Film crews want to run a stabilised camera low and fast beside actors, vehicles and animals. We need a remote-control car that carries a camera on its gimbal. Rental houses will buy it and hire it out by the day. It must therefore bear rough handling, and a technician must be able to change damaged wheel and driveline parts with hand tools.

The car must turn in a narrow road and also move diagonally without changing its heading. If the radio link fails, it must brake by itself, and the crew must be able to cut the drive power by hand. Camera and gimbal bring their own power. This is a premium product: steadiness and repair come before price, but waste does not sell.

The maker is a small machine builder with general machining, sheet, tube and welding work, and the usual outside suppliers of castings, mouldings, profiles, gears, prints, heat treatment, coatings and circuit boards.

| Item | Target or limit |
|---|---|
| Volume | 100 a year |
| Camera and gimbal | 20 kg; 3/8-16 screw in the centre, eight M4 at (±10, ±19) and (±19, ±10) mm |
| Accessories, on a separate plate | 9.5 kg; four M4 at 37 × 20 mm |
| Length | 1,400 mm at most |
| Width, at any steering angle | 700 mm at most |
| Top of camera plate | 300 mm above ground at most |
| Mass without payload | 35 kg at most |
| Lowest point, laden | 35 mm or more |
| Speed on tarmac, laden | 70 km/h |
| Obstacles, laden | 1 in 5 ramp 10 m long, and its crest; 30 mm cable protector |
| U-turn | within a 5 m road |
| Diagonal travel | 15° or more |
| Running time | 30 min of mixed driving |
| Supply | 29.6 V; each battery under 100 Wh, for air travel |
| Vibration above 20 Hz | halved at the camera |
| Battery change | without tools |
| Environment | dust, wet grass, spray |

---

## What the laden car weighs and pulls

I allow 27.5 kg for the car. With 20 kg and 9.5 kg aboard it weighs 57 kg, or 559 N. The ramp needs 559 × (0.196 + 0.03 rolling) = 126 N. I take bumps as 3 g, so the camera load becomes 589 N.

## Layout

| Choice | Taken | Alternative | Why it loses |
|---|---|---|---|
| Wheels | Three axles, 600 and 310 mm apart | Two axles 910 mm apart | On the ramp's crest the belly needs 455 × tan 5.65° = 45 mm of its 51 mm; a 600 mm gap needs 30 mm |
| Steering | All axles | Front only | No diagonal travel, and the rear tyres drag sideways in turns |
| Drive | One motor, shafts | A motor per axle | With one axle light, the others need 0.64 N m each: three such motors total 1.9 N m, about as one does, but need three controllers |
| Suspension | Double wishbones | Live axles | The gearboxes need 57 mm of travel under the deck, which lifts the camera plate from 271.5 to about 329 mm |
| Camera mount | Wire rope | Rubber | Torn rubber lets the camera go; rope stays captive and damps by friction |

Two 4 mm plates, 76 mm apart, form the frame. If they merely bent side by side, 589 N in mid-span would give 88 N m ÷ 1,248 mm³ = 71 MPa, well below the 276 MPa yield of 6061-T6; fatigue at the screw holes is still to be worked out. Their ends narrow to 48 mm tongues between the wishbones, and two rows of M4 screws hold each tongue to a gearbox. The third axle is a module bolted on behind.

## From 28,400 rpm to the wheels

The motor gives 960 rpm/V and 2 N m at 200 A. Spur gears of 18, 32 and 54 teeth, then 13:43 bevels, make 9.92:1. On 170 mm tyres that is 92 km/h unloaded; 70 km/h needs 21,700 rpm.

A direct mesh would set the motor 45 mm from the centre line, inside the middle steering servo. The idler moves it out to 85 mm.

At peak, the wheels push with 2 × 9.92 × 0.85 ÷ 0.085 = 198 N. The centre differential gives the front axle half, so a front wheel gets 5 N m before losses. The last two axles are geared together and share the rest, but either may take it all. I therefore size every wheel's drive for 5 N m. Silicone oil in the differentials limits slip.

The shaft between the last axles turns backward, so the rear differential is fitted the other way round.

The pinion's pitch line runs at 33 m/s unloaded, on a dry film under a hood. The spur gears' life is open: if a laden run wears them fast, they need an oil-tight case.

## A joint that drives and steers

The half shaft's outer joint lies on the kingpin line. A 14 mm forked ball in a 20 mm bell bends about 37°, and a post between the bellcranks stops them at 41°, before the joint runs out of angle. The fork is the hardest-worked section, at an estimated 380 MPa, to be tested.

Inboard, a pinned ball slides in a slotted cup. The distance between the joints changes by less than 1 mm over the wheel's travel, and the cup has 1.05 mm behind the ball. The pin loads the slot at about 1,600 MPa, so the jaws are hardened.

## Three servos

Each axle has a 5.4 N m servo. The levers of 38 and 60 mm make 8.5 N m at the kingpins. Turning the laden front wheels at a standstill takes about 2 × 0.8 × 114 N × 37 mm = 6.7 N m.

A sprung V coupling protects the servo and yields at about 4.5 N m, or 7.1 N m at the kingpins. That margin is too thin to rely on: the saver needs a stiffer spring, and until then drivers should steer while rolling.

## Springs at both ends of the load

The half shaft takes the middle of each corner, so two dampers straddle it. They move 0.44 mm per millimetre of wheel travel.

The front axle bears 60% of the camera, so its springs are 8.6 N/mm against 4.7 behind. With its preload, a front wheel carries 38 N + 3.3 N/mm. About 100 N of sprung load sinks it 19 mm of 57; the rear axles sink about as far. At full bump the belly still clears the ground by about 10 mm, before tyre squash.

## The floating camera

Six isolators with twelve rope rings give an estimated 50 N/mm. The camera sinks 4 mm, or 12 mm at 3 g. With 22 kg moving, the platform resonates at √(50,000 ÷ 22) ÷ 2π = 7.6 Hz.

## Materials at 100 cars a year

| Pieces | Material | Process and what it asks |
|---|---|---|
| Frame plates, platforms, towers | aluminium 6061-T6 | Laser; flat outlines, holes finished in jigs |
| Gearboxes, stands, wishbones, bellcranks | 6061-T6 | Milled; related bores in one set-up |
| Knuckles, damper bodies | 6061-T6 | Turned; bearing seats or bore in one chucking |
| 40 isolator wedges and bars | 6061-T6 | Sawn from two extruded sections; 4,000 a year repay the dies |
| Shafts, cups, stub axles, spur gears | 42CrMo4 | Turned, gears hobbed; gear teeth, cup jaws and joint barrels hardened |
| Crank sleeves, glands | brass C360 | Turned |
| Rims, clamp rings | PA6-GF30, PA6 | Injection moulded, with draft |
| Tyres | natural rubber | Moulded |
| Pack caps | EPDM rubber | Moulded; threaded on the leads before their plugs |
| Rear guard | S235 tube | Bent, coped, welded |
| Trays, hood, radio box | PA12 | Nylon powder printing; no tooling |

Motor, servos, controller, bevel gears, bearings and rope are bought. The 24 mm hexagon and M12 nut also accept common 1:5 wheels.

## Batteries and leads

Two 14.8 V, 5.2 Ah packs in series store 154 Wh, 77 Wh each. A rubber cap covers the whole top of each pack, and two straps hold it down. Once they are opened, the cap comes off by hand with the plugs, and the pack slides out sideways between pillars. A loop plug cuts all power. The steering regulator is fed ahead of the main fuse, so the car still steers if that blows. Motor and servos sit on the frame, so no lead crosses a moving joint.

## Assembly and service

Differentials and pinion cartridges come first, then complete axle modules with dampers. The centre drive goes on the chassis; the modules are then screwed on at its ends and trap the shafts. Guard, steering, pillars, electrics and bumper follow, then decks, isolators and platforms, and last the wheels, the packs and their caps. One nut frees a wheel, and two M6 screws free a knuckle from its wishbones once the wheel and tie rod are off.

## Check against the brief

| Target | Verdict |
|---|---|
| Payloads | To be load tested |
| Mounting holes | Met: 10 mm centre hole, eight M4 and four M4, all at the brief's places |
| Length, width | Met: 1,222 of 1,400 mm; 550 mm straight, about 615 mm at full lock, of 700 |
| Camera plate | Met: 271.5 of 300 mm |
| Mass | 27.5 kg expected, without the brake still to be added; to be weighed |
| Lowest point | To be tested: 39.7 mm at the ball-joint screws leaves under 5 mm for tyre squash; more calls for firmer liners |
| 70 km/h | To be tested; about 62 N of drag needs 0.63 N m from the motor |
| Ramp and crest | Ramp met by calculation, 198 N against 126 N, at about 130 A for seconds only; crest to be tested, since the rear axle unloads there and the middle springs settle further; the preload collars can raise the car |
| Cable protector | Met at a crawl: 38 mm of bump travel left for 30 mm; at speed to be tested |
| U-turn | Met: about 4.2 of 5 m, on a mean radius of 755 mm ÷ tan 25.3° = 1.6 m |
| Diagonal travel | Met: about 25° against 15°, with some tyre scrub |
| 30 minutes | To be tested; emptied packs allow 308 W on average, but 70 km/h takes 62 × 19.4 ÷ 0.85 = 1,415 W; mostly fast driving needs more packs, as two under 100 Wh cannot store enough |
| Supply, air travel | Met: 2 × 14.8 = 29.6 V; 77 Wh a pack, under 100 |
| Vibration | To be tested; 17% passes at 20 Hz, ignoring damping |
| Battery change | Met: straps, cap and plugs open by hand |
| Dust and spray | To be tested; fuses and packs are not in a sealed box, and no fuse breaks a short across a pack's own terminals, so a rubber cap covers each pack's sockets and balance port, and both fuses have sealed holders; all open by hand |
| Braking on lost signal | Missed if the main fuse has blown; otherwise a controller function, to be tested |
| Cutting drive power by hand | Met: loop plug |
| Repair with hand tools | Met for wheels and knuckles, by nut and screws; pressed pins and bearings to be tried with drift and puller |
| Rough handling | Not shown; drop and kerb loads on guard, bumper and wishbones to be worked out |
| Cost | Not costed |

One weak spot I do not accept: braking is electric only, so an unplugged car rolls on a slope, and a blown main fuse can leave it without a brake at speed. Before any car is hired out it must get a brake that goes on by itself when the plug is pulled or the main fuse blows, and that stops the laden car from 70 km/h and holds it on the ramp; the model below has none. Still to be worked out are its place in the driveline, its torque, its release current and its mass. Holding on the ramp takes 559 × 0.196 × 0.085 = 9.3 N m at the wheels, and one stop from 70 km/h turns ½ × 57 × 19.4² = 10.7 kJ into heat.

Also open before release: the ropes have no end stop, and the platform must get one. One M5 set screw holds each cup; 5 N m on the shaft's flat loads it with about 2.6 kN, so the cups need a cross pin or a flatted bore. The tie rod passes the spring seat by an estimated 1.2 mm at full lock and bump, to be checked on the first car; if they touch, the seat's chamfer must grow.

design.py (build123d, millimetres) builds the pieces and their assembly, and ends with product, the parts list, where each made piece names the folder of its shop programs. Its other words: bodies: what moves as one, the first standing still; joins: how the copies of a body hold; joints: a tree, each at 0 in the pose drawn; stops: copies that meet at the end of a range; loops: pins that close a linkage; couples: gears, screws, belts and cables; rolls: how it runs on the floor; springs: their two ends; cables: drawn only; order: each copy with the way it comes from, and how far; show: about six seconds of the product at work; along: threaded on before the wire is fixed; carries: the load of its use; yearly: how many are made in a year; spec: the ratings, loads, sizes and flows of such a product; drives: what moves each axis; tools: tool points with their payload. Part 1 of 4:

FILE: design.py
"""Six-wheel-drive, six-wheel-steer camera gimbal car. x runs to the rear; the origin is on the floor under the main platform."""

from collections import defaultdict
from math import acos, asin, atan, atan2, cos, degrees, hypot, pi, radians, sin, sqrt, tan

from build123d import *


# Layout
FRONT_X, MIDDLE_X, REAR_X = -300, 300, 610
REAR_CENTRE = (MIDDLE_X + REAR_X) / 2
TYRE_R, TYRE_HALF_W, TYRE_Y = 85, 40, 234
PLATE = 4
FLOOR_Z, PILLAR_H = 74, 76  # top of the chassis plates, and the room under the decks
UNDERSIDE, CEILING_Z = FLOOR_Z - PLATE, FLOOR_Z + PILLAR_H
DECK_Z = CEILING_Z + PLATE
DRIVE_Z = FLOOR_Z + PILLAR_H / 2

# Threads and fits
PITCH = {3: 0.5, 4: 0.7, 5: 0.8, 6: 1}
CLEAR = {3: 3.4, 4: 4.5, 5: 5.5, 6: 6.6}
RUN, END_PLAY, BREAK = 0.05, 0.1, 0.4
PRESS, GROUND_PRESS, SEAT_PRESS = 0.05, 0.02, 0.01  # interference of turned faces, of ground faces, and of ball bearings
SLEEVE_PRESS, PIN_FLOAT = 0.03, 0.03
SEAT_688, SEAT_6901 = (outer - SEAT_PRESS for outer in (16, 24))  # light press in the housings of these bearings
SLIDING_6901, SEAT_6902 = (outer + SEAT_PRESS for outer in (24, 28))  # H7: these outer rings slide in
BUSH_D, BUSH_PRESS, HINGE_BUSH_L, BUSH_FLANGE, EYE_BUSH_L = 7, 0.04, 8, (11, 0.5), 6  # polymer plain bearings of 6 mm bore

# Chassis, decks, bumper
NOSE_W, NOSE_END = 24, 15  # half the width of the plates' tongues, and how far short of the axle those of the main deck and the bumper end
MAIN_EDGE = [(0, 178), (31, 178, 6), (100, 145, 20), (158, 145, 6), (181, 137, 3), (182, 123, 3), (248, 36, 8), (254, NOSE_W, 4)]
REAR_EDGE = [(0, 151), (20, 151, 6), (46, 141, 5), (103, 48, 8), (109, NOSE_W, 4)]
DECK_OPENING = [(0, 122), (35, 122, 10), (70, 103, 10), (128, 103, 6), (146, 80, 6), (146, 0)]
DECK_SLOTS, DECK_SLOT = [(76, 130), (97, 127), (118, 125)], (30, 6, 48)
SIDE_PILLAR_Y, SIDE_PILLAR_SPAN = 171, 50
CORNER_PILLAR, CORNER_PILLAR_SPAN, CORNER_PILLAR_ANGLE = (166, 133), 17, -20
REAR_PILLAR_Y, REAR_PILLAR_SPAN, REAR_PILLAR_BOW = 133, 78, 12
PILLAR_LOBE, PILLAR_BLEND = 6, 8.5
POST_FLATS_L, DECK_POST_AF, STEERING_POST_AF = 6, 10, 7  # for a spanner
REAR_POST, REAR_WINDOW_AT, REAR_WINDOW = (-68, 86), (-31, 42), (18, 18, 3)
BUMPER_EDGE = [(-156, 155, 5), (-140, 153, 4), (-113, 142, 2), (-113, 131, 2), (-54, 48, 8), (-47, NOSE_W, 4), (-NOSE_END, NOSE_W, 3)]
BUMPER_SCREWS, SKID_HOLES = [(-148, 147), (-148, 117)], [(-80, 17), (-80, 51)]
BUMPER_SLOT_X, BUMPER_SLOT_RUN, BUMPER_SLOT_Y, BUMPER_SLOT_W = -140, 48, (115, 90, 65, 40, 15), 6

# Guard
GUARD_D, GUARD_WALL, GUARD_BEND_R, GUARD_TOP_Y, GUARD_LOW_Y = 10, 2.5, 25, 36, 51
GUARD_TOP_Z, GUARD_LOW_Z, GUARD_KNEE_X, GUARD_BACK_X, GUARD_SLOPE = 228, 92, 67, 151, 21
GUARD_LEAN = degrees(atan2(GUARD_LOW_Y - GUARD_TOP_Y, GUARD_TOP_Z - GUARD_LOW_Z))
RUNG_D, RUNG_WALL, RUNG_SLOPE_X, RUNG_DROP = 8, 1.5, 106, (65, 94)

# Platforms and rope isolators
CARRIER_Z, CARRIER_T, SPACER_H, SPACER_D, REAR_PLATE_Z = 251, 5, 11.5, 14, 257
STAR_Z = CARRIER_Z + CARRIER_T + SPACER_H
STAR_EDGE = [(0, 111), (21, 109), (22, 91, 4), (84, 67, 8), (107, 87), (136, 56), (125, 47, 4), (125, 0)]
STAR_LOBES, STAR_LOBE_R = [(12, 109), (113, 81), (130, 62)], 9.5
STAR_SCREWS = [*STAR_LOBES, (106, 55), (0, 89), (12, 68), (68, 12), (88, 0)]
STAR_PIN_HOLES = [(0, 50), (0, 102), (117, 66), (77, 0)]
STAR_SLOTS = [(42, 0, 28, 0), (42, 17, 28, 0), (99, 17, 28, 0), (107, 0, 12, 0), (28, 60, 28, 67), (43, 54, 28, 67), (58, 48, 28, 67), (74, 41, 28, 67)]
STAR_SLOT_W, CAMERA_HOLE, ADAPTER_HOLES = 6.5, 10, [(10, 19), (19, 10)]  # the centre hole passes a 3/8-16 camera screw
CARRIER_EDGE = [(0, 138), (19, 138, 2), (20, 127, 4), (66, 88, 10), (110, 88, 8), (131, 105, 2), (156, 76, 2), (147, 66, 4), (147, 0)]
REAR_PLATE_EDGE = [(0, 108), (19, 108, 4), (27, 100, 4), (100, 100, 18), (100, 27, 4), (108, 19, 4), (108, 0)]
GRID_PITCH, GRID_HOLE, ACCESSORY_HOLE = 21, 10, (18.5, 10)
WEDGE_BASE, WEDGE_W, WEDGE_MID, WEDGE_SCREW = 34, 36, (-18, 22), (-23, 11)
BAR_L, BAR_T, BAR_GAP, BAR_SCREW_UP, BAR_SCREW_SEAT, BAR_KEY = 41, 6, 0.8, 6, 9.6, (-6, 4, 2.2)
ROPE_D, ROPE_SPAN, ROPE_BULGE, ROPE_SPLAY = 4, 32, 19, {1: 25, -1: -11}
ISOLATOR_STROKE = (-15, 5)
ISOLATOR_INSET = 40  # the upper wedge stands this far inboard of the lower one
END_SHIFT, END_SPLAY = 4, {1: 13, -1: -11}  # beside a tower the lower wedge stands further in, and the outer ring more upright
END_NOTCH_W, END_SEAT_Z = 9, 10
SIDE_ISOLATOR_Y, CORNER_ISOLATOR, CORNER_ISOLATOR_ANGLE, REAR_ISOLATOR_R = 178, (174, 116), 40, 151

# Wheel
RIM_HALF_W, RIM_R, RIM_BORE_R, RIM_DRAFT = 35, 62, 50.5, 1
WELL_R, FLANGE_T = 53.5, (4.4, 5)  # the flange at its edge and at its root
DISC_T, DISC_Z, HUB_R, HUB_Z, HUB_FLOOR, HUB_SOCKET = 3.5, (17, 24), 16, 24, 20, 11
SPOKES, WINDOW, WINDOW_PHASE = 5, [(30, 0, 12), (39, 19, 7), (49, 21, 3), (55, 0, 3)], 6
RING_R, RING_BORE_R, RING_H, RING_SCREW_R, RING_SCREWS, RING_SEAT = 63, 50.5, 6, 55, 10, 2.5
BEAD_R, BEAD_T, BEAD_GAP = 58, 2.7, 2.3
BEAD_RIB_W, BEAD_RIB_H = 2.2, 1.8  # it lies in a groove of the rim's flange
TREAD_T, GROOVE_DEPTH, GROOVE_W, TREAD_PITCHES = 3.2, 1.7, 2.2, 28
SHOULDER_GROOVE_Z, WALL_RIB = 22.5, (69, 70.5, 0.8)
HEX_AF, HEX_L, AXLE_D = 24, 15, 12  # the 24 mm hexagon and M12 nut of 1:5 wheels

# Axle gearbox
BOX_HALF_L, BOX_HALF_W, BOX_BORE = 52, 22, 68
BOX_SCREW, BOX_INNER_SCREW, CAP_SCREW = (45, 13), (23, 13), 28  # two rows hold each tongue
TOWER_RIB_T, TOWER_RIB_H, TOWER_SCREW = 8, 13, (15, CEILING_Z + 7)
TOWER_SLOT_PLAY, TOWER_PIN_HOLE = 0.6, 6.2
CAP_HALF_L, CAP_T, CAP_SPIGOT, CAP_LUG = 36, 6, 4, 15
CARTRIDGE_D, CARTRIDGE_IN, CARTRIDGE_FLANGE_D, CARTRIDGE_SCREW_R = 26, 35, 42, 17
BEVEL_M, PINION_TEETH, RING_TEETH, BEVEL_FACE = 1.5, 13, 43, 9
DIFF_M, SPIDER_TEETH, SIDE_TEETH, DIFF_FACE = 1.25, 10, 20, 4.5
CASE_D, CASE_BORE, CASE_IN, CASE_OUT, CASE_SCREW_R = 43, 30, 9.1, 16, 18.2
JOURNAL_D, JOURNAL_IN, JOURNAL_OUT = 15 + SEAT_PRESS / 2, 17.9, 25  # k5
SEAL_D, SHIM_T, SIDE_SHIM_D, SPIDER_SHIM_D = 10.5, 0.5, 14, 8  # DIN 988 shims
SEAL_DEPTH = SHIM_T + 2
SPIDER_BACK, SPIDER_SEAT_W, SPIDER_SEAT_R, SPIDER_SEAT_Z = 14.5, 16, 3.5, -5
SPIDER_SEAT = SPIDER_BACK + END_PLAY + SHIM_T
CASE_BUSH_D, CASE_BUSH_L, CASE_THROAT = 10, 12, 8.4
SHAFT_D, SHAFT_FLAT = 8, 3.5
CUP_D, CUP_L, CUP_HUB, CUP_BALL, CUP_SCREW = 18, 28, 11.8, 18.8, 6
CUP_SLOT_END = CUP_BALL - 3
SIDE_CUP, PINION_CUP = 26.2, 56.2
BALL_D, NECK_D, NECK_L, DRIVE_PIN_D, PIN_SLOT = 12, 6.5, 16, 3, 3.2
RETAINER_D, RETAINER_BORE, RETAINER_Z, RETAINER_SEAT = 21.5, 19, 9, 4.5
CROSS_PIN_D = 4
DRIVE_PIN_SEAT, CROSS_PIN_SEAT = DRIVE_PIN_D - GROUND_PRESS, CROSS_PIN_D - GROUND_PRESS
BARREL_D, BARREL_L, BELL_MOUTH = 6.5, 12, 3.5
FORK_D, FORK_NECK_D, BELL_D = 14, 7.5, 20  # the half shaft's forked ball, its neck, and the stub axle's bell round it

# Suspension, as (y, z) on the right-hand side
HINGE_Y, HINGE_DZ, HINGE_D = 36, 31, 6
KINGPIN_Y, KINGPIN_DZ = 205, 32
LOWER_IN, LOWER_OUT = (HINGE_Y, DRIVE_Z - HINGE_DZ), (KINGPIN_Y, TYRE_R - KINGPIN_DZ)
UPPER_IN, UPPER_OUT = (HINGE_Y, DRIVE_Z + HINGE_DZ), (KINGPIN_Y, TYRE_R + KINGPIN_DZ)
LOWER_L, UPPER_L = (hypot(b[0] - a[0], b[1] - a[1]) for a, b in ((LOWER_IN, LOWER_OUT), (UPPER_IN, UPPER_OUT)))
LOWER_T, UPPER_T, ARM_HEEL, ARM_NOTCH, ARM_END_R = 12, 10, 6, 11, 13
LOWER_LUG, UPPER_LUG, ARM_HALF_W = 20, 16, 39
PIVOT_D, PIVOT_W, PIVOT_BALL_W = 18, 6.75, 20  # an ISO 12240-1 series K bearing of 6 mm bore, between cone spacers
PIVOT_SEAT = PIVOT_D - GROUND_PRESS
KNUCKLE_HALF, KNUCKLE_IN, KNUCKLE_BLOCK, KNUCKLE_OUT, KNUCKLE_D = KINGPIN_DZ - PIVOT_BALL_W / 2, 9, 17, 34, 32
WHEEL_BEARING_Z, WHEEL_BEARING_W, WHEEL_FLOAT = (13, 28), 6, 0.2
TOWER_T, TOWER_EDGE = 6, [(0, 224), (18, 224, 8), (28, 237, 8), (81, 233, 9), (81, 212, 8), (52, 188, 12), (44, 160, 12), (44, 136, 5), (28.5, 136, 1), (28.5, 150.5, 0.5),
                          (0, 150.5)]
DAMPER_TOP, DAMPER_ARM, DAMPER_BAR_D, DAMPER_SEAT_X = (71, 223), 83, 12, 29
EYE_D, EYE_W, EYE_BORE, SHOULDER_L = 13, 7.8, 6, 8
DAMPER_X = DAMPER_SEAT_X + SHOULDER_L / 2
DAMPER_LOW = tuple(a + (b - a) * DAMPER_ARM / LOWER_L for a, b in zip(LOWER_IN, LOWER_OUT))
DAMPER_L = hypot(DAMPER_TOP[0] - DAMPER_LOW[0], DAMPER_TOP[1] - DAMPER_LOW[1])
CAP_HEX, CAP_END, COLLAR_END, BORE_END, BODY_END = 21, 35, 41, 83, 93  # down from the upper eye
BODY_D, BODY_BORE, BODY_THREAD_L, COLLAR_D, ROD_D, PISTON_T = 18, 14, 8, 26, 5, 6
CAP_THREAD_L, CAP_BORE_L = 9, 11
PRELOAD_D, PRELOAD_TRAVEL = 20, 10  # the collar's M20 x 1 thread; its travel raises the car by 23 mm
GLAND_D, GLAND_PITCH, GLAND_THREAD_L, GLAND_L, GLAND_AF, GLAND_HEAD = 10, 0.75, 5.1, 6.3, 14, 3
ROD_AF, ROD_FLATS_L = 4, 5
BLADDER_D, BLADDER_L, BLADDER_RIM, BLADDER_SQUEEZE = 16.8, 16, 1.5, 0.3
SEAT_Z, SEAT_TOP, DROOP, BUMP = 30, 34, 1.5, 26.5  # up from the lower eye; strokes from the unloaded pose
SEAT_CHAMFER = 2  # the tie rod passes under it at full lock and bump
SPRING_D, SPRING_WIRE, SPRING_COILS, SPRING_FREE = 26, 2.5, 6.5, 100  # 4.7 N/mm
FRONT_D, FRONT_WIRE, FRONT_COILS, FRONT_FREE = 26.8, 3.2, 9.5, 96.5  # 8.6 N/mm, as the front axle takes over half of the camera's weight
SPRING_L = DAMPER_L - COLLAR_END - SEAT_Z
ROD_L = DAMPER_L - SEAT_TOP - BORE_END + DROOP
BUFFER_L = DAMPER_L - SEAT_TOP - BODY_END - GLAND_HEAD - BUMP

# Steering; x is measured from the axle
POST_X, POST_Y, POST_D = 100, 40, 8
CRANK_Z, CRANK_T, CRANK_HUB_D, CRANK_HUB_H, CRANK_OUT, CRANK_BACK = 83, 7, 27, 16, 38, 26
SLEEVE_D, LEVER_W = 12, 12
CAM_SLOPE, CAM_ROOT_R, CAM_CREST_R = 30, 3.2, 5  # a V across the whole hub, which spans a quarter turn each way
CAM_LIFT = CRANK_HUB_D / 2 * tan(radians(CAM_SLOPE))
SAVER_Z = 91.5  # where the flanks of the V would meet
SAVER_FLOOR_Z, SAVER_ARM_TOP, SAVER_TOP, SAVER_BORE, SAVER_GUIDE_T, SAVER_NUT_Z = 101, 123, 141.5, 23.2, 4, 142
SAVER_SPRING_D, SAVER_WIRE, SAVER_COILS, SAVER_FREE = 22.5, 3.5, 5, 46
SAVER_SPRING_L = SAVER_NUT_Z - SAVER_GUIDE_T - SAVER_FLOOR_Z
HORN_L, HORN_TOP, STEER_RANGE = 26, 131, 40
LOCK_STOP_D, LOCK_STOP_H = 18, 15  # a bellcrank meets it one degree past the steering's range
LOCK_STOP_X = POST_X - sqrt(CRANK_OUT**2 - (POST_Y - (LEVER_W + LOCK_STOP_D) / 2) ** 2)
ROD_END_L, ROD_END_W, ROD_END_THREAD = 27, 14, 14  # an ISO 12240-4 series K rod end, M5, between cone spacers
LINK_D, LINK_THREAD, LINK_NECK = 7, 10, 6.5  # the thread in the rod end, and the room for its lock nut and for setting
TIE_IN, TIE_OUT = (POST_X - CRANK_OUT, POST_Y, CRANK_Z + CRANK_T + ROD_END_W / 2), (60, 183, 70)
TIE_L = sqrt(sum((a - b) ** 2 for a, b in zip(TIE_IN, TIE_OUT)))
STEER_ARM_T, STEER_ARM_FOOT, STEER_ARM_SCREWS = 8, 6, (2, 11.5)
STEER_ARM_Z = TIE_OUT[2] + ROD_END_W / 2 + STEER_ARM_T / 2
SERVO_X, SERVO_L, SERVO_W, SERVO_SHAFT, SERVO_EAR_Z, SERVO_TOP = 180, 64, 30, 16, 112, 122
SERVO_EAR, MOUNT_T, SERVO_SEAM = (37.5, 8), 10, 9

# Centre drive
CENTRE_X = 14
SPUR_M, MOTOR_TEETH, IDLER_TEETH, SPUR_TEETH, SPUR_FACE, BACKLASH = 1.25, 18, 32, 54, 10, 0.1
IDLER_Y = -SPUR_M * (SPUR_TEETH + IDLER_TEETH) / 2
MOTOR_Y = IDLER_Y - SPUR_M * (IDLER_TEETH + MOTOR_TEETH) / 2
STAND_IN, STAND_T, STAND_HALF_W = 18, 10, 22
STAND_SCREWS, MOTOR_STAND_SCREWS = (-14, 14), (-102, -40, 14)
MOTOR_X = CENTRE_X + STAND_IN + STAND_T
MOTOR_D, MOTOR_L, MOTOR_SCREW_R, MOTOR_PILOT, MOTOR_SHAFT_L = 56, 95, 15, 16, 30
MOTOR_FINS, FIN_START, FIN_PITCH, FIN_GAP, FIN_DEPTH = 19, 12, 3.5, 2, 2.5
MOTOR_SEAMS, MOTOR_OUTLET, MOTOR_OUTLET_Z, SEAM = (4, 83), (10, 24, 9), 89, 0.5
PINION_HUB_D, PINION_HUB_L, IDLER_PIN_D = 18, 8, 7
COVER_WALL, COVER_FEET = 2, [(14, -108), (-10, 32)]

# Electrics
PACK, PACK_AT, TRAY_WALL, TRAY_FLOOR, TRAY_H = (97, 47, 50), (91, 76), 2, 5, 13  # short hard-case packs, which pass between the pillars
STRAP_W, STRAP_T, STRAP_X, TRAY_SCREW_X, TRAY_SCREW_Z = 20, 1.2, 21, 41, 4
PACK_SOCKET, PACK_CAP_H, PACK_CAP_T = (8, 10), 14, 2  # the sockets lie this far from a pack's inner end and from its middle
RADIO_AT, RADIO_BOX, RADIO_WALL, RADIO_SCREW = (-49, -62), (54, 80, 40), 2, (23, 36)
BOARD, BOARD_T, BOARD_AT, BOARD_HOLE, BOARD_Z = (46, 40), 1.6, -11, (19.5, 16.5), 7
SERVO_SOCKETS, RECEIVER_SOCKET, POWER_SOCKET = [(-13, 3), (0, 3), (13, 3)], (0, 15.5), (-8, -13)  # on the board
RECEIVER, RECEIVER_AT, RADIO_FOOT = (36, 20, 13), 22, (-16, 16)
ESC, ESC_X, ESC_EAR = (60, 52, 36), 198, 35
REGULATOR, REGULATOR_AT, REGULATOR_EAR = (44, 22, 18), (0, -142), 27
POWER_D, SIGNAL_D = 5, 2.5  # 8 AWG silicone wire; 18 AWG wire and three-core servo lead
LEAD_TIE_AT, TIE_W, TIE_T, TIE_HOLE, BUNDLE_D = (53, -132), 2.5, 1, 3.5, 11.2
TIE_SPAN = 3 * SIGNAL_D + 0.5 + TIE_T
SADDLE, SADDLE_AT = (14, 22, 1.5), (3, 10, 10.5)  # its foot; the bundle's centre over the top of the clamp bar
PLUG, PLUG_AT, PLUG_EAR = (36, 24, 12), (62, 130), (10, 16.5)
MAIN_FUSE, MAIN_FUSE_AT, MAIN_FUSE_EAR = (60, 24, 22), (126, 30), 35
SMALL_FUSE, SMALL_FUSE_AT, SMALL_FUSE_EAR = (18, 14, 24), (64, 30), 14

UP, DOWN = Vector(0, 0, 1), Vector(0, 0, -1)
EX, EY = Vector(1, 0, 0), Vector(0, 1, 0)
STANDING = (Align.CENTER, Align.CENTER, Align.MIN)


# Sketches and features that many pieces share


def outline(points, plane=Plane.XY):
    """A closed polygon; a third number rounds that corner."""
    with BuildSketch(plane) as sketch:
        corners = [p[:2] for p in points]
        area = sum(a[0] * b[1] - a[1] * b[0] for a, b in zip(corners, corners[1:] + corners[:1]))
        Polygon(*(corners if area > 0 else corners[::-1]), align=None)
        for radius in sorted({p[2] for p in points if len(p) > 2}):
            fillet([v for v in sketch.vertices() if any(p[2:] == (radius,) and hypot(v.X - p[0], v.Y - p[1]) < 1e-4 for p in points)], radius)
    return sketch.sketch


def both_x(points):
    """Half an outline, completed by its mirror image in x."""
    return [p for p in points if p[0]] + [(-p[0], *p[1:]) for p in points[::-1] if p[0]]


def both_y(points):
    return [p for p in points if p[1]] + [(p[0], -p[1], *p[2:]) for p in points[::-1] if p[1]]


def four(*points):
    """Places mirrored into all four quadrants."""
    return sorted({(sx * x, sy * y) for x, y in points for sx in (1, -1) for sy in (1, -1)})


def polar(radius, count, start=0):
    return [(radius * cos(radians(start + 360 * k / count)), radius * sin(radians(start + 360 * k / count))) for k in range(count)]


def frame(origin, z, x=None):
    return Location(Plane(origin=origin, x_dir=x, z_dir=z))


def on_top(z, points, way=UP):
    return [frame((x, y, z), way) for x, y in points]


def turned(points, mode=Mode.ADD):
    """Revolves a half section, given as (radius, z), about z."""
    revolve(outline(points, Plane.XZ), Axis.Z, mode=mode)


def ring(outer, bore, z0, z1):
    return [(bore / 2, z0), (outer / 2, z0), (outer / 2, z1), (bore / 2, z1)]


def point_of(d):
    """The length of a 118 degree drill's point."""
    return d / 2 / tan(radians(59))


def holes(places, section):
    """Holes of one half section (radius, depth); each place looks out of the metal."""
    tool = Solid.revolve(outline([(0, 0), *((r, -depth) for r, depth in section)], Plane.XZ).face(), 360, Axis.Z)
    with Locations(*places):
        add(tool, mode=Mode.SUBTRACT)


def drilled(places, d, depth, lead=0):
    holes(places, [*([(d / 2 + lead, 0), (d / 2, lead)] if lead else [(d / 2, 0)]), (d / 2, depth), (0, depth)])


def countersunk(places, size, depth):
    head, bore = 1.12 * size, CLEAR[size] / 2
    holes(places, [(head, 0), (bore, head - bore), (bore, depth), (0, depth)])


def core_depth(size, depth):
    return depth + 2.5 * PITCH[size]


def tapped(places, size, depth):
    """A blind thread, with the tap drill's hole under it."""
    core, floor = size - PITCH[size], core_depth(size, depth)
    holes(places, [(size / 2, 0), (size / 2, depth), (core / 2, depth), (core / 2, floor), (0, floor + point_of(core))])


def slots(rows, width):
    """Slots (x, y, length, angle), mirrored into all four quadrants."""
    with BuildSketch() as sketch:
        for x, y, length, angle in rows:
            for px, py in four((x, y)):
                with Locations((px, py)):
                    SlotOverall(length, width, rotation=angle if px * py > 0 else -angle)
    return sketch.sketch


def involute_wheel(teeth):
    """The outline of a 20 degree spur gear, with a tooth on +x."""
    pitch = SPUR_M * teeth / 2
    base, tip, root = pitch * cos(radians(20)), pitch + SPUR_M, pitch - 1.25 * SPUR_M
    roll = lambda r: tan(acos(min(base / r, 1))) - acos(min(base / r, 1))
    half = lambda r: (pi * SPUR_M - BACKLASH) / (4 * pitch) + roll(pitch) - roll(r)
    spot = lambda r, a: (r * cos(a), r * sin(a))
    foot = max(base, root + 0.3 * SPUR_M)
    flank = [(r, half(r)) for r in (foot + (tip - foot) * (k / 4) ** 1.5 for k in range(5))]
    run_out = half(foot) + 0.2 * SPUR_M / root
    edges = []
    for k in range(teeth):
        a = 2 * pi * k / teeth
        edges += [Edge.make_line(spot(root, a - run_out), spot(foot, a - half(foot))),
                  Edge.make_spline([Vector(spot(r, a - h)) for r, h in flank]),
                  Edge.make_three_point_arc(spot(tip, a - half(tip)), spot(tip, a), spot(tip, a + half(tip))),
                  Edge.make_spline([Vector(spot(r, a + h)) for r, h in flank[::-1]]),
                  Edge.make_line(spot(foot, a + half(foot)), spot(root, a + run_out)),
                  Edge.make_three_point_arc(spot(root, a + run_out), spot(root, a + pi / teeth), spot(root, a + 2 * pi / teeth - run_out))]
    return Face(Wire(edges))


def bevel(module, teeth, mate, face):
    """A straight bevel gear about z with its apex at the origin: its blank's corners (toe root, toe tip, heel tip, heel root) and its tooth gaps, one on +x."""
    shift, pressure = 0.2 if teeth < mate else -0.2, radians(25)
    cone, reach = atan2(teeth, mate), module * hypot(teeth, mate) / 2
    base = asin(sin(cone) * cos(pressure))
    tip, root = cone + atan(module * (0.95 + shift) / reach), cone - atan(module * (1.25 - shift) / reach)
    roll = lambda g: acos(cos(g) / cos(base)) / sin(base) - acos(tan(base) / tan(g)) if g > base else 0
    gap = lambda g: (pi / 2 - 2 * shift * tan(pressure) + 0.06) / teeth - roll(cone) + roll(g)
    corner = lambda g, out: (out / cos(g - cone) * sin(g), out / cos(g - cone) * cos(g))

    def section(out):
        angles = [root + (tip + 0.01 - root) * k / 6 for k in range(7)]
        sides = [[Vector(sin(g) * cos(gap(g)), s * sin(g) * sin(gap(g)), cos(g)) for g in angles] for s in (1, -1)]
        left, right = ([v * (out / v.dot(Vector(sin(cone), 0, cos(cone)))) for v in side] for side in sides)
        crest = Vector(sin(tip + 0.06), 0, cos(tip + 0.06)) * (out / cos(tip + 0.06 - cone))
        return Wire([Edge.make_spline(left), Edge.make_line(left[-1], crest), Edge.make_line(crest, right[-1]), Edge.make_spline(right[::-1]), Edge.make_line(right[0], left[0])])

    cutter = Solid.make_loft([section(reach - face - 0.4), section(reach + 0.4)], ruled=True)
    under = root - 0.012
    return [corner(under, reach - face), corner(tip, reach - face), corner(tip, reach), corner(under, reach)], [cutter.rotate(Axis.Z, 360 * k / teeth) for k in range(teeth)]


def shaft_flat(z0, z1):
    with Locations((SHAFT_FLAT + 2, 0, z0)):
        Box(4, SHAFT_D, z1 - z0, align=STANDING, mode=Mode.SUBTRACT)


def spanner_flats(across, z0, z1):
    with Locations(*[(s * (across / 2 + 2), 0, z0) for s in (1, -1)]):
        Box(4, 2 * across, z1 - z0, align=STANDING, mode=Mode.SUBTRACT)


def turn(point, angle):
    return (point[0] * cos(radians(angle)) - point[1] * sin(radians(angle)), point[0] * sin(radians(angle)) + point[1] * cos(radians(angle)))


# Hole patterns of the plates

MAIN_ISOLATORS = [(0, s * SIDE_ISOLATOR_Y, s * 90) for s in (1, -1)] + [(x, y, degrees(atan2(y / abs(y) * sin(radians(CORNER_ISOLATOR_ANGLE)),
                                                                                             x / abs(x) * cos(radians(CORNER_ISOLATOR_ANGLE))))) for x, y in four(CORNER_ISOLATOR)]
REAR_ISOLATORS = [(*turn((REAR_ISOLATOR_R, 0), a), a) for a in (90, 270, 0, 180)]  # on each deck the two at the sides come first


def wedge_screws(isolators, upper):
    along = -ISOLATOR_INSET - WEDGE_BASE - WEDGE_SCREW[0] if upper else WEDGE_SCREW[0]
    return [(x + turn((along, s * WEDGE_SCREW[1]), a)[0], y + turn((along, s * WEDGE_SCREW[1]), a)[1]) for x, y, a in isolators for s in (1, -1)]


def steering_screws(axle_x, toward):
    """Those of the servo's mounts and of the lock stop."""
    return [(axle_x + toward * (SERVO_X + x), y - POST_Y) for x, y in four(SERVO_EAR)] + [(axle_x + toward * LOCK_STOP_X, 0)]


CORNER_PILLAR_SCREWS = [(CORNER_PILLAR[0] + x, CORNER_PILLAR[1] + y) for x, y in polar(CORNER_PILLAR_SPAN / 2, 2, CORNER_PILLAR_ANGLE)]
MAIN_SCREWS = four((SIDE_PILLAR_SPAN / 2, SIDE_PILLAR_Y), *CORNER_PILLAR_SCREWS, (MIDDLE_X - BOX_SCREW[0], BOX_SCREW[1]), (MIDDLE_X - POST_X, POST_Y))
REAR_HALF = REAR_X - REAR_CENTRE
REAR_SCREWS = four((REAR_PILLAR_SPAN / 2, REAR_PILLAR_Y), (REAR_HALF - BOX_SCREW[0], BOX_SCREW[1])) + both_y([REAR_POST, (REAR_HALF - POST_X, POST_Y)])
MAIN_TIP_SCREWS, REAR_TIP_SCREWS = (four((half - BOX_INNER_SCREW[0], BOX_INNER_SCREW[1])) for half in (MIDDLE_X, REAR_HALF))
STAND_X = (CENTRE_X - STAND_IN - STAND_T / 2, CENTRE_X + STAND_IN + STAND_T / 2)
CENTRE_SCREWS = [(STAND_X[0], y) for y in STAND_SCREWS] + [(STAND_X[1], y) for y in MOTOR_STAND_SCREWS]
TRAY_SCREWS = [(s * PACK_AT[0] + e * TRAY_SCREW_X, PACK_AT[1]) for s in (1, -1) for e in (1, -1)]
RADIO_SCREWS = [(RADIO_AT[0] + x, RADIO_AT[1] + e * (RADIO_BOX[1] / 2 + 6)) for x, e in zip(RADIO_FOOT, (-1, -1))]
UNIT_SCREWS = [(x + e * ear, y) for (x, y), ear in ((REGULATOR_AT, REGULATOR_EAR), (MAIN_FUSE_AT, MAIN_FUSE_EAR), (SMALL_FUSE_AT, SMALL_FUSE_EAR)) for e in (1, -1)]
ESC_SCREWS = [(ESC_X + e * ESC_EAR, 0) for e in (1, -1)]
PLUG_SCREWS = [(PLUG_AT[0] + x, PLUG_AT[1] + y) for x, y in both_x([PLUG_EAR])]
BUMPER_BOX_SCREWS = both_y([(-x, y) for x, y in (BOX_SCREW, BOX_INNER_SCREW)])
TIE_HOLES = both_x([(LEAD_TIE_AT[0], LEAD_TIE_AT[1] + s * TIE_SPAN / 2) for s in (1, -1)])
BUMPER_POST_SCREWS = [(x, s * y) for x, y in BUMPER_SCREWS for s in (1, -1)]


# Frame


def make_main_chassis():
    with BuildPart() as plate:
        extrude(outline(both_x(both_y([*MAIN_EDGE, (MIDDLE_X - 1, NOSE_W, 3)]))), PLATE)
        countersunk(on_top(0, MAIN_SCREWS + MAIN_TIP_SCREWS + CENTRE_SCREWS + steering_screws(FRONT_X, 1) + steering_screws(MIDDLE_X, -1), DOWN), 4, PLATE)
        drilled(on_top(PLATE, TRAY_SCREWS + RADIO_SCREWS + UNIT_SCREWS + COVER_FEET), 4, PLATE)  # M4
    return plate.part


def make_rear_chassis():
    with BuildPart() as plate:
        extrude(outline(both_x(both_y([*REAR_EDGE, (REAR_HALF - 1, NOSE_W, 3)]))), PLATE)
        countersunk(on_top(0, REAR_SCREWS + REAR_TIP_SCREWS + steering_screws(REAR_HALF, -1), DOWN), 4, PLATE)
    return plate.part


def make_main_deck():
    with BuildPart() as plate:
        extrude(outline(both_x(both_y([*MAIN_EDGE, (MIDDLE_X - NOSE_END, NOSE_W, 3)]))), PLATE)
        extrude(outline(both_x(both_y(DECK_OPENING))), PLATE, mode=Mode.SUBTRACT)
        extrude(slots([(x, y, DECK_SLOT[0], DECK_SLOT[2]) for x, y in DECK_SLOTS], DECK_SLOT[1]), PLATE, mode=Mode.SUBTRACT)
        countersunk(on_top(PLATE, MAIN_SCREWS + MAIN_TIP_SCREWS), 4, PLATE)
        drilled(on_top(PLATE, TIE_HOLES), TIE_HOLE, PLATE)
        countersunk(on_top(0, wedge_screws(MAIN_ISOLATORS, False), DOWN), 4, PLATE)
        drilled(on_top(PLATE, ESC_SCREWS + PLUG_SCREWS), 4, PLATE)  # M4
    return plate.part


def make_rear_deck():
    with BuildPart() as plate:
        extrude(outline(both_x(both_y([*REAR_EDGE, (REAR_HALF - TOWER_T / 2 - 1, NOSE_W, 3)]))), PLATE)
        with BuildSketch():
            with Locations(*both_y([REAR_WINDOW_AT])):
                RectangleRounded(*REAR_WINDOW)
        extrude(amount=PLATE, mode=Mode.SUBTRACT)
        countersunk(on_top(PLATE, REAR_SCREWS), 4, PLATE)
        drilled(on_top(PLATE, REAR_TIP_SCREWS), CLEAR[4], PLATE)  # under the end wedges
        countersunk(on_top(0, wedge_screws(REAR_ISOLATORS[:2], False), DOWN), 4, PLATE)
    return plate.part


def make_bumper_plate():
    with BuildPart() as plate:
        extrude(outline(both_y(BUMPER_EDGE)), PLATE)
        with BuildSketch():
            for y in BUMPER_SLOT_Y:
                run = min(BUMPER_SLOT_RUN, y)  # the inner pairs meet in a V
                for s in (1, -1):
                    with Locations((BUMPER_SLOT_X + run / 2, s * (y - run / 2))):
                        SlotCenterToCenter(run * sqrt(2), BUMPER_SLOT_W, rotation=-s * 45)
        extrude(amount=PLATE, mode=Mode.SUBTRACT)
        drilled(on_top(PLATE, BUMPER_POST_SCREWS), CLEAR[4], PLATE)
        countersunk(on_top(PLATE, BUMPER_BOX_SCREWS), 4, PLATE)
    return plate.part


def make_skid_plate():
    """The bumper's lower plate."""
    with BuildPart() as plate:
        add(make_bumper_plate())
        drilled(on_top(PLATE, both_y(SKID_HOLES)), CLEAR[4], PLATE)
    return plate.part


def end_threads(points):
    tapped(on_top(PILLAR_H, points) + on_top(0, points, DOWN), 4, 10)


def make_bumper_post():
    """Its origin is the outer screw."""
    span = BUMPER_SCREWS[0][1] - BUMPER_SCREWS[1][1]
    with BuildPart() as post:
        extrude(outline([(-7, 7, 5), (8, 5.5, 4), (34, -5, 2), (32, -11, 2), (6, -6, PILLAR_BLEND), (6, -span - 6, 5), (-7, -span - 6, 5)]), PILLAR_H)
        end_threads([(0, 0), (0, -span)])
    return post.part


def pillar(span, bow=0):
    """A web between two screw lobes."""
    x, r = span / 2, PILLAR_LOBE
    with BuildPart() as piece:
        with BuildSketch():
            add(outline(both_x([(0, bow + 3), (x / 2, bow + 3, 10), (x, 3), (x, -2), (x / 2, bow - 2, 10), (0, bow - 2)] if bow else [(x, 3), (x, -2)])))
            with Locations((x, 0), (-x, 0)):
                Circle(r)
            offset(amount=PILLAR_BLEND)
            offset(amount=-PILLAR_BLEND)  # blends the lobes into the web
        extrude(amount=PILLAR_H)
        end_threads([(x, 0), (-x, 0)])
    return piece.part


def make_side_pillar():
    return pillar(SIDE_PILLAR_SPAN)


def make_corner_pillar():
    return pillar(CORNER_PILLAR_SPAN)


def make_rear_pillar():
    return pillar(REAR_PILLAR_SPAN, REAR_PILLAR_BOW)


def make_deck_post():
    with BuildPart() as post:
        Cylinder(PILLAR_LOBE, PILLAR_H, align=STANDING)
        chamfer(post.edges().filter_by(GeomType.CIRCLE), BREAK)
        spanner_flats(DECK_POST_AF, PILLAR_H - POST_FLATS_L, PILLAR_H)
        end_threads([(0, 0)])
    return post.part


GUARD_FOOT_X = BOX_HALF_L + PLATE
GUARD_DROP, GUARD_FALL = hypot(GUARD_LOW_Y - GUARD_TOP_Y, GUARD_TOP_Z - GUARD_LOW_Z), tan(radians(GUARD_SLOPE))
GUARD_PATH = [(TOWER_T / 2, 0), (GUARD_KNEE_X, 0), (GUARD_BACK_X, (GUARD_KNEE_X - GUARD_BACK_X) * GUARD_FALL), (GUARD_BACK_X, -GUARD_DROP), (GUARD_FOOT_X, -GUARD_DROP)]
GUARD_THREAD = 14
RUNGS = {"Top rung": frame((RUNG_SLOPE_X, 0, (GUARD_KNEE_X - RUNG_SLOPE_X) * GUARD_FALL), (-1, 0, GUARD_FALL)),  # where each meets a hoop, with z along the tube
         "Middle rung": Pos(GUARD_BACK_X, 0, -RUNG_DROP[0]), "Low rung": Pos(GUARD_BACK_X, 0, -RUNG_DROP[1])}


def hoop_place(s):
    """About the rear axle; the hoops lean apart toward their feet."""
    return Pos(0, s * GUARD_TOP_Y, GUARD_TOP_Z) * Rot(s * GUARD_LEAN, 0, 0)


def copes(name):
    """The two hoops, as they pass the ends of a rung that lies along y."""
    x, _, z = (hoop_place(1) * RUNGS[name]).position
    return [Pos(-x, 0, -z) * hoop_place(s) * RUNGS[name] for s in (1, -1)]


def make_guard_hoop():
    with BuildPart() as hoop:
        with BuildLine(Plane.XZ) as path:
            FilletPolyline(*GUARD_PATH, radius=GUARD_BEND_R)
        with BuildSketch(Plane((GUARD_PATH[0][0], 0, GUARD_PATH[0][1]), z_dir=EX)):
            Circle(GUARD_D / 2)
            Circle(GUARD_D / 2 - GUARD_WALL, mode=Mode.SUBTRACT)
        sweep(path=path.line)
        drilled([frame((x, 0, z), -EX) for x, z in (GUARD_PATH[0], GUARD_PATH[-1])], 6, GUARD_THREAD)  # M6
    return hoop.part


def make_rung(name):
    with BuildPart() as rung:
        with BuildSketch(Plane.XZ):
            Circle(RUNG_D / 2)
            Circle(RUNG_D / 2 - RUNG_WALL, mode=Mode.SUBTRACT)
        extrude(amount=round(copes(name)[0].position.Y - 3.5, 1), both=True)
        with Locations(*copes(name)):
            Cylinder(GUARD_D / 2, 2 * RUNG_D, mode=Mode.SUBTRACT)
    return rung.part


def make_guard_plate():
    """Closes the last gearbox and carries the hoops' feet"""
    low = GUARD_LOW_Z - DRIVE_Z
    with BuildPart() as plate:
        extrude(outline(both_x([(16, 25, 8), (GUARD_LOW_Y + 9, low + 8, 6), (GUARD_LOW_Y + 9, low - 9, 6)])), PLATE)
        drilled(on_top(PLATE, polar(CARTRIDGE_SCREW_R, 2, 90)), CLEAR[4], PLATE)
        drilled(on_top(PLATE, both_x([(GUARD_LOW_Y, low)])), CLEAR[6], PLATE)
    return plate.part


def make_blanking_plate():
    """Closes the front gearbox's free bore"""
    with BuildPart() as plate:
        with BuildSketch():
            RectangleRounded(36, 2 * CARTRIDGE_SCREW_R + 16, 12)
        extrude(amount=PLATE)
        drilled(on_top(PLATE, polar(CARTRIDGE_SCREW_R, 2, 90)), CLEAR[4], PLATE)
    return plate.part




def make_star_plate():
    with BuildPart() as plate:
        with BuildSketch():
            add(outline(both_x(both_y(STAR_EDGE))))
            with Locations(*four(*STAR_LOBES)):
                Circle(STAR_LOBE_R)
        extrude(amount=PLATE)
        extrude(slots(STAR_SLOTS, STAR_SLOT_W), PLATE, mode=Mode.SUBTRACT)
        drilled(on_top(PLATE, [(0, 0)]), CAMERA_HOLE, PLATE)
        drilled(on_top(PLATE, four(*ADAPTER_HOLES)), 4, PLATE)  # M4
        drilled(on_top(PLATE, four(*STAR_PIN_HOLES)), 3, PLATE)  # M3
        countersunk(on_top(PLATE, four(*STAR_SCREWS)), 4, PLATE)
    return plate.part


def make_carrier_plate():
    with BuildPart() as plate:
        extrude(outline(both_x(both_y(CARRIER_EDGE))), CARRIER_T)
        extrude(slots(STAR_SLOTS, STAR_SLOT_W), CARRIER_T, mode=Mode.SUBTRACT)
        drilled(on_top(CARRIER_T, [(0, 0)]), 30, CARRIER_T)  # reaches the camera screw
        drilled(on_top(CARRIER_T, four(*STAR_SCREWS)), 4, CARRIER_T)  # M4
        countersunk(on_top(CARRIER_T, wedge_screws(MAIN_ISOLATORS, True)), 4, CARRIER_T)
    return plate.part


def make_rear_plate():
    grid = [(i * GRID_PITCH, j * GRID_PITCH) for i in range(5) for j in range(5) if max(i, j) == 3 or max(i, j) == 4 and min(i, j) >= 2]
    with BuildPart() as plate:
        extrude(outline(both_x(both_y(REAR_PLATE_EDGE))), PLATE)
        drilled(on_top(PLATE, four(*grid)), GRID_HOLE, PLATE)
        drilled(on_top(PLATE, four(ACCESSORY_HOLE)), 4, PLATE)  # M4
        countersunk(on_top(PLATE, wedge_screws(REAR_ISOLATORS, True)), 4, PLATE)
    return plate.part


def bush(outer, bore, length):
    with BuildPart() as piece:
        turned(ring(outer, bore, 0, length))
        chamfer(piece.edges().filter_by(GeomType.CIRCLE).group_by(SortBy.RADIUS)[-1], min(BREAK, (outer - bore) / 6))
    return piece.part


def make_platform_spacer():
    return bush(SPACER_D, CLEAR[4], SPACER_H)


SLOPE, SLOPE_NORMAL = Vector(1, 0, 1).normalized(), Vector(-1, 0, 1).normalized()
ROPE_PLANE = Vector(WEDGE_MID[0], 0, WEDGE_MID[1])  # midway between a wedge's two ropes
BAR_SCREW = ROPE_PLANE + SLOPE * BAR_SCREW_UP - SLOPE_NORMAL * BAR_SCREW_SEAT


def wedge_section():
    """Stands on z = 0 with its outer face on x = 0."""
    face = ROPE_PLANE - SLOPE_NORMAL * BAR_GAP / 2
    height = lambda x: face.Z + x - face.X
    with BuildSketch(Plane.XZ) as section:
        add(outline([(0, 0, 0.5), (0, height(-2), 0.5), (-2, height(-2), 0.5), (-WEDGE_BASE, height(-WEDGE_BASE), 0.5), (-WEDGE_BASE, 0, 0.5)]))
        with Locations(*[(p.X, p.Z) for p in (ROPE_PLANE + SLOPE * s * ROPE_SPAN / 2 for s in (1, -1))]):
            Circle(ROPE_D / 2, mode=Mode.SUBTRACT)
        with Locations((face.X + BAR_KEY[0] * SLOPE.X, face.Z + BAR_KEY[0] * SLOPE.Z)):
            Rectangle(BAR_KEY[1], 2 * BAR_KEY[2], rotation=45)  # keeps the bar square
    return section.sketch


def make_isolator_wedge():
    with BuildPart() as wedge:
        extrude(wedge_section(), WEDGE_W / 2, both=True)
        drilled([frame(BAR_SCREW, SLOPE_NORMAL)], 10, 30)
        drilled([frame(BAR_SCREW, -SLOPE_NORMAL)], CLEAR[5], BAR_SCREW_SEAT)
        tapped(on_top(0, [(WEDGE_SCREW[0], s * WEDGE_SCREW[1]) for s in (1, -1)], DOWN), 4, 7.5)
    return wedge.part


END_WEDGE_SCREWS = both_y([(REAR_HALF - BOX_INNER_SCREW[0] - REAR_ISOLATOR_R + END_SHIFT, BOX_INNER_SCREW[1])])


def make_end_wedge():
    """Stands beside a tower, so all its screws go in from above; two pass through the deck into the gearbox"""
    with BuildPart() as wedge:
        extrude(wedge_section(), WEDGE_W / 2, both=True)
        with BuildSketch(Plane.XY.offset(END_SEAT_Z)):
            with Locations(*[(x, 2 * y) for x, y in END_WEDGE_SCREWS]):
                SlotCenterToCenter(2 * BOX_INNER_SCREW[1], END_NOTCH_W, rotation=90)
        extrude(amount=WEDGE_BASE, mode=Mode.SUBTRACT)
        drilled(on_top(END_SEAT_Z, END_WEDGE_SCREWS), CLEAR[4], END_SEAT_Z)
        tapped([frame(ROPE_PLANE + SLOPE * BAR_SCREW_UP - SLOPE_NORMAL * BAR_GAP / 2, SLOPE_NORMAL)], 5, 10.5)
    return wedge.part


BAR_TOP = BAR_GAP / 2 + BAR_T


def rope_bar(hole):
    """The ropes run along y on z = 0."""
    with BuildPart() as bar:
        with BuildSketch(Plane.XZ):
            add(outline(both_x([(BAR_L / 2, BAR_GAP / 2, 0.5), (BAR_L / 2, BAR_TOP, 2)])))
            with Locations((ROPE_SPAN / 2, 0), (-ROPE_SPAN / 2, 0)):
                Circle(ROPE_D / 2, mode=Mode.SUBTRACT)
            with Locations((BAR_KEY[0], 0)):
                Rectangle(BAR_KEY[1] + 0.3, 2 * BAR_KEY[2], mode=Mode.SUBTRACT)
        extrude(amount=WEDGE_W / 2, both=True)
        drilled(on_top(BAR_TOP, [(BAR_SCREW_UP, 0)]), hole, BAR_T)
    return bar.part


def make_clamp_bar():
    return rope_bar(5)  # M5


def make_end_bar():
    return rope_bar(CLEAR[5])


# Gearboxes and differentials

TOWER_SCREWS = [frame((TOWER_T / 2 + TOWER_RIB_T, y, z - DRIVE_Z), EX) for y, z in both_x([TOWER_SCREW])]


def make_gearbox_housing():
    """The damper tower is screwed to the rib on its top."""
    half_h = PILLAR_H / 2
    with BuildPart() as box:
        Box(2 * BOX_HALF_L, 2 * BOX_HALF_W, PILLAR_H)
        for s in (1, -1):
            drilled([frame((0, s * BOX_HALF_W, 0), EY * s)], BOX_BORE, BOX_HALF_W, BREAK)
            drilled([frame((s * BOX_HALF_L, 0, 0), EX * s)], CARTRIDGE_D, BOX_HALF_L, BREAK)
            tapped([frame((x, s * BOX_HALF_W, z), EY * s) for x, z in four((CAP_SCREW, CAP_SCREW))], 4, 12)
            tapped([frame((s * BOX_HALF_L, 0, e * CARTRIDGE_SCREW_R), EX * s) for e in (1, -1)], 4, 10)
            tapped(on_top(s * half_h, four(BOX_SCREW), UP * s), 4, 10)
            tapped(on_top(s * half_h, four(BOX_INNER_SCREW), UP * s), 4, 7.2)
        with Locations(((TOWER_T + TOWER_RIB_T) / 2, 0, half_h)):
            Box(TOWER_RIB_T, 2 * BOX_HALF_W, TOWER_RIB_H, align=STANDING)
        drilled(TOWER_SCREWS, CLEAR[4], TOWER_RIB_T)
    return box.part


def make_gearbox_cap():
    """z points away from the housing and y up. It carries a differential bearing and both wishbone hinges."""
    half_h, lug_h = PILLAR_H / 2, PILLAR_H - 2 * HINGE_DZ
    with BuildPart() as cap:
        with BuildSketch():
            RectangleRounded(2 * CAP_HALF_L, PILLAR_H - 0.4, 5)
        extrude(amount=CAP_T)
        r = (BOX_BORE - RUN) / 2
        turned([(0, 0), (r, 0), (r, BREAK - CAP_SPIGOT), (r - BREAK, -CAP_SPIGOT), (0, -CAP_SPIGOT)])
        with BuildSketch(Plane.XY.offset(CAP_T)):
            for y, half in ((HINGE_DZ, UPPER_LUG), (-HINGE_DZ, LOWER_LUG)):
                with Locations((0, y)):
                    Rectangle(2 * half, lug_h - 0.4)
            with Locations((0, half_h)):
                Rectangle(TOWER_T + TOWER_SLOT_PLAY, 2 * lug_h, mode=Mode.SUBTRACT)
        extrude(amount=CAP_LUG)
        drilled([frame((0, 0, -CAP_SPIGOT), DOWN)], SEAT_6902, 7, BREAK)
        drilled(on_top(CAP_T, [(0, 0)]), 24, CAP_T)
        countersunk(on_top(CAP_T, four((CAP_SCREW, CAP_SCREW))), 4, CAP_T)
        drilled([frame((CAP_HALF_L, s * HINGE_DZ, HINGE_Y - BOX_HALF_W), EX) for s in (1, -1)], HINGE_D, 2 * CAP_HALF_L)
    return cap.part


CARTRIDGE_OUT = BOX_HALF_L + PLATE


def make_pinion_cartridge():
    """z is measured from the differential's axis. Two 688 bearings."""
    r, seat, a, b = (CARTRIDGE_D - RUN) / 2, SEAT_688 / 2, CARTRIDGE_IN, CARTRIDGE_OUT
    with BuildPart() as piece:
        turned([(seat + BREAK, a), (r - BREAK, a), (r, a + BREAK), (r, BOX_HALF_L), (CARTRIDGE_FLANGE_D / 2, BOX_HALF_L), (CARTRIDGE_FLANGE_D / 2, b - BREAK),
                (CARTRIDGE_FLANGE_D / 2 - BREAK, b),
                (seat + BREAK, b), (seat, b - BREAK), (seat, b - 5), (6.5, b - 5), (6.5, a + 5), (seat, a + 5), (seat, a + BREAK)])
        drilled(on_top(b, polar(CARTRIDGE_SCREW_R, 2, 90)), CLEAR[4], PLATE)
    return piece.part


def journal(s, throat=SHAFT_D):
    """The hub of a differential, from its back face round to the seats of the seal and of the side gear's shim; s is the side."""
    r, bore, shim = JOURNAL_D / 2, throat / 2, SIDE_SHIM_D / 2 + 0.3
    return [(x, s * z) for x, z in [(9, CASE_OUT), (9, JOURNAL_IN), (r, JOURNAL_IN), (r, JOURNAL_OUT - BREAK), (r - BREAK, JOURNAL_OUT), (bore, JOURNAL_OUT),
                                    (bore, CASE_IN + SEAL_DEPTH), (SEAL_D / 2, CASE_IN + SEAL_DEPTH), (SEAL_D / 2, CASE_IN + SHIM_T), (shim, CASE_IN + SHIM_T), (shim, CASE_IN)]]


CASE_SCREWS = polar(CASE_SCREW_R, 4, 45)


def make_differential_case():
    r = (CASE_D - RUN) / 2
    with BuildPart() as case:
        turned([(CASE_BORE / 2, -CASE_IN), (CASE_BORE / 2, CASE_IN - BREAK), (CASE_BORE / 2 + BREAK, CASE_IN), (r - BREAK, CASE_IN), (r, CASE_IN - BREAK), (r, 1 - CASE_OUT),
                (r - 1, -CASE_OUT), *journal(-1, CASE_THROAT)])
        drilled([frame((0, 0, -JOURNAL_OUT), DOWN)], CASE_BUSH_D, CASE_BUSH_L + 0.3, BREAK)
        with BuildSketch(Plane.XY.offset(SPIDER_SEAT_Z)):
            RectangleRounded(2 * SPIDER_SEAT, SPIDER_SEAT_W, SPIDER_SEAT_R)  # flat seats for the spider gears' shims
        extrude(amount=CASE_OUT, mode=Mode.SUBTRACT)
        drilled([frame((CASE_D / 2, 0, 0), EX)], CROSS_PIN_SEAT, CASE_D)
        tapped(on_top(CASE_IN, CASE_SCREWS), 3, 10.5)
    return case.part

def make_spur_gear():
    """Also the lid of the centre differential."""
    with BuildPart() as gear:
        extrude(Pos(0, 0, CASE_OUT - SPUR_FACE) * involute_wheel(SPUR_TEETH), SPUR_FACE, dir=UP)
        r, mouth = CASE_D / 2, CASE_OUT - SPUR_FACE
        turned([(0, mouth), (r + BREAK, mouth), (r, mouth + BREAK), (r, CASE_IN, 0.5), (0, CASE_IN)], Mode.SUBTRACT)
        drilled(on_top(CASE_OUT, [(0, 0)]), 16, SPUR_FACE)
        turned([(10, CASE_IN), (10, CASE_OUT), (9, CASE_OUT, 0.6), *journal(1)[1:]])
        countersunk(on_top(CASE_OUT, CASE_SCREWS), 3, SPUR_FACE)
    return gear.part


def make_idler_gear():
    with BuildPart() as gear:
        extrude(involute_wheel(IDLER_TEETH), SPUR_FACE, dir=UP)
        drilled(on_top(SPUR_FACE, [(0, 0)]), SEAT_688, SPUR_FACE, BREAK)  # two 688 bearings
    return gear.part


def make_motor_pinion():
    with BuildPart() as gear:
        extrude(involute_wheel(MOTOR_TEETH), SPUR_FACE, dir=UP)
        r = PINION_HUB_D / 2
        turned([(0, 0), (r, 0), (r, BREAK - PINION_HUB_L), (r - BREAK, -PINION_HUB_L), (0, -PINION_HUB_L)])
        drilled(on_top(SPUR_FACE, [(0, 0)]), SHAFT_D, SPUR_FACE + PINION_HUB_L, BREAK)
        drilled([frame((r, 0, -PINION_HUB_L / 2), EX)], 5, r)  # M5
    return gear.part


IDLER_GAP = STAND_IN - CASE_OUT


def make_idler_pin():
    step, r, end = SPUR_FACE + IDLER_GAP, (IDLER_PIN_D + GROUND_PRESS) / 2, SPUR_FACE + IDLER_GAP + STAND_T - 1
    with BuildPart() as pin:
        turned([(0, -2), (5.2, -2), (5.2, 0), (SHAFT_D / 2, 0), (SHAFT_D / 2, step), (r, step), (r, end - BREAK), (r - BREAK, end), (0, end)])
    return pin.part


def make_idler_spacer():
    return sleeve(10.4, 1.15, IDLER_GAP - END_PLAY)


def stand(edge, feet):
    """An upright of the centre drive about the shaft's axis, with the 6902 seat opening to z = 0; x runs across the car and y up."""
    extrude(outline(edge), STAND_T)
    drilled([frame((0, 0, 0), DOWN)], SEAT_6902, 7, BREAK)
    drilled(on_top(STAND_T, [(0, 0)]), 24, STAND_T)
    tapped([frame((x, FLOOR_Z - DRIVE_Z, STAND_T / 2), -EY) for x in feet], 4, 10)


def make_bearing_stand():
    with BuildPart() as piece:
        stand(both_x([(STAND_HALF_W, STAND_HALF_W, 16), (STAND_HALF_W, FLOOR_Z - DRIVE_Z)]), STAND_SCREWS)
    return piece.part


MOTOR_SCREWS = polar(MOTOR_SCREW_R, 4, 45)
HOOD_R = SPUR_M * (SPUR_TEETH + 2) / 2 + 2 + COVER_WALL
HOOD = [(HOOD_R, FLOOR_Z - DRIVE_Z), (HOOD_R, HOOD_R, HOOD_R - 2), (-18, HOOD_R, 30), (MOTOR_Y - 17, 18, 14), (MOTOR_Y - 17, FLOOR_Z - DRIVE_Z)]


def make_motor_stand():
    with BuildPart() as piece:
        stand([*HOOD[:3], (MOTOR_Y - 25, 24, 18), (MOTOR_Y - 25, FLOOR_Z - DRIVE_Z)], MOTOR_STAND_SCREWS)
        drilled([frame((IDLER_Y, 0, 0), DOWN)], IDLER_PIN_D, STAND_T)
        drilled([frame((MOTOR_Y, 0, 0), DOWN)], MOTOR_PILOT, STAND_T)
        countersunk(on_top(0, [(MOTOR_Y + x, y) for x, y in MOTOR_SCREWS], DOWN), 4, STAND_T)
    return piece.part


def make_gear_cover():
    """A hood between the two stands, in the car's directions, about the centre differential. The gears under it run on a dry film of molybdenum disulphide."""
    half, w, low = STAND_IN - 0.3, COVER_WALL, FLOOR_Z - DRIVE_Z
    inside = [(HOOD_R - w, low), (HOOD_R - w, HOOD_R - w, HOOD_R - 2 - w), (-17.8, HOOD_R - w, 30 - w), (MOTOR_Y - 17 + w, 16.4, 14 - w), (MOTOR_Y - 17 + w, low)]
    with BuildPart() as cover:
        extrude(outline(HOOD, Plane.YZ.offset(-half)), 2 * half)
        extrude(outline(inside, Plane.YZ.offset(w - half)), 2 * half, mode=Mode.SUBTRACT)
        extrude(outline(both_x([(CASE_D / 2 + 1, low), (CASE_D / 2 + 1, CASE_D / 2 + 1, CASE_D / 2)]), Plane.YZ.offset(-half)), w, mode=Mode.SUBTRACT)
        for (x, y), size, shift in zip(COVER_FEET, ((16, 13), (14, 14)), ((0, 0.5), (0.5, 0))):
            with Locations((x - CENTRE_X + shift[0], y + shift[1], low)):
                Box(*size, 4, align=STANDING)
        drilled(on_top(low + 4, [(x - CENTRE_X, y) for x, y in COVER_FEET]), CLEAR[4], 4)
    return cover.part


def make_drive_cup():
    r = CUP_D / 2
    with BuildPart() as cup:
        turned([(SHAFT_D / 2 + BREAK, 0), (r - BREAK, 0), (r, BREAK), (r, CUP_L - BREAK), (r - BREAK, CUP_L), (BALL_D / 2 + BREAK, CUP_L), (BALL_D / 2, CUP_L - BREAK),
                (BALL_D / 2, CUP_HUB, 0.5), (SHAFT_D / 2, CUP_HUB), (SHAFT_D / 2, BREAK)])
        with BuildSketch(Plane.XZ):
            with Locations((0, CUP_L)):
                SlotCenterToCenter(2 * (CUP_L - CUP_SLOT_END), PIN_SLOT, rotation=90)
        extrude(amount=CUP_D, both=True, mode=Mode.SUBTRACT)
        drilled([frame((r, 0, CUP_SCREW), EX)], 5, r)  # M5
    return cup.part


def make_pin_retainer():
    """Pressed over a half shaft's cup, in whose frame it is drawn; it keeps the floating pin in."""
    r, seat, top = RETAINER_D / 2, (CUP_D - PRESS) / 2, RETAINER_Z + RETAINER_SEAT
    with BuildPart() as retainer:
        turned([(seat + BREAK, RETAINER_Z), (r, RETAINER_Z), (r, CUP_L - BREAK), (r - BREAK, CUP_L), (RETAINER_BORE / 2, CUP_L), (RETAINER_BORE / 2, top + 0.5), (seat, top),
                (seat, RETAINER_Z + BREAK)])
    return retainer.part


BALL_PLAY, NECK_FILLET = 0.1, 2.2
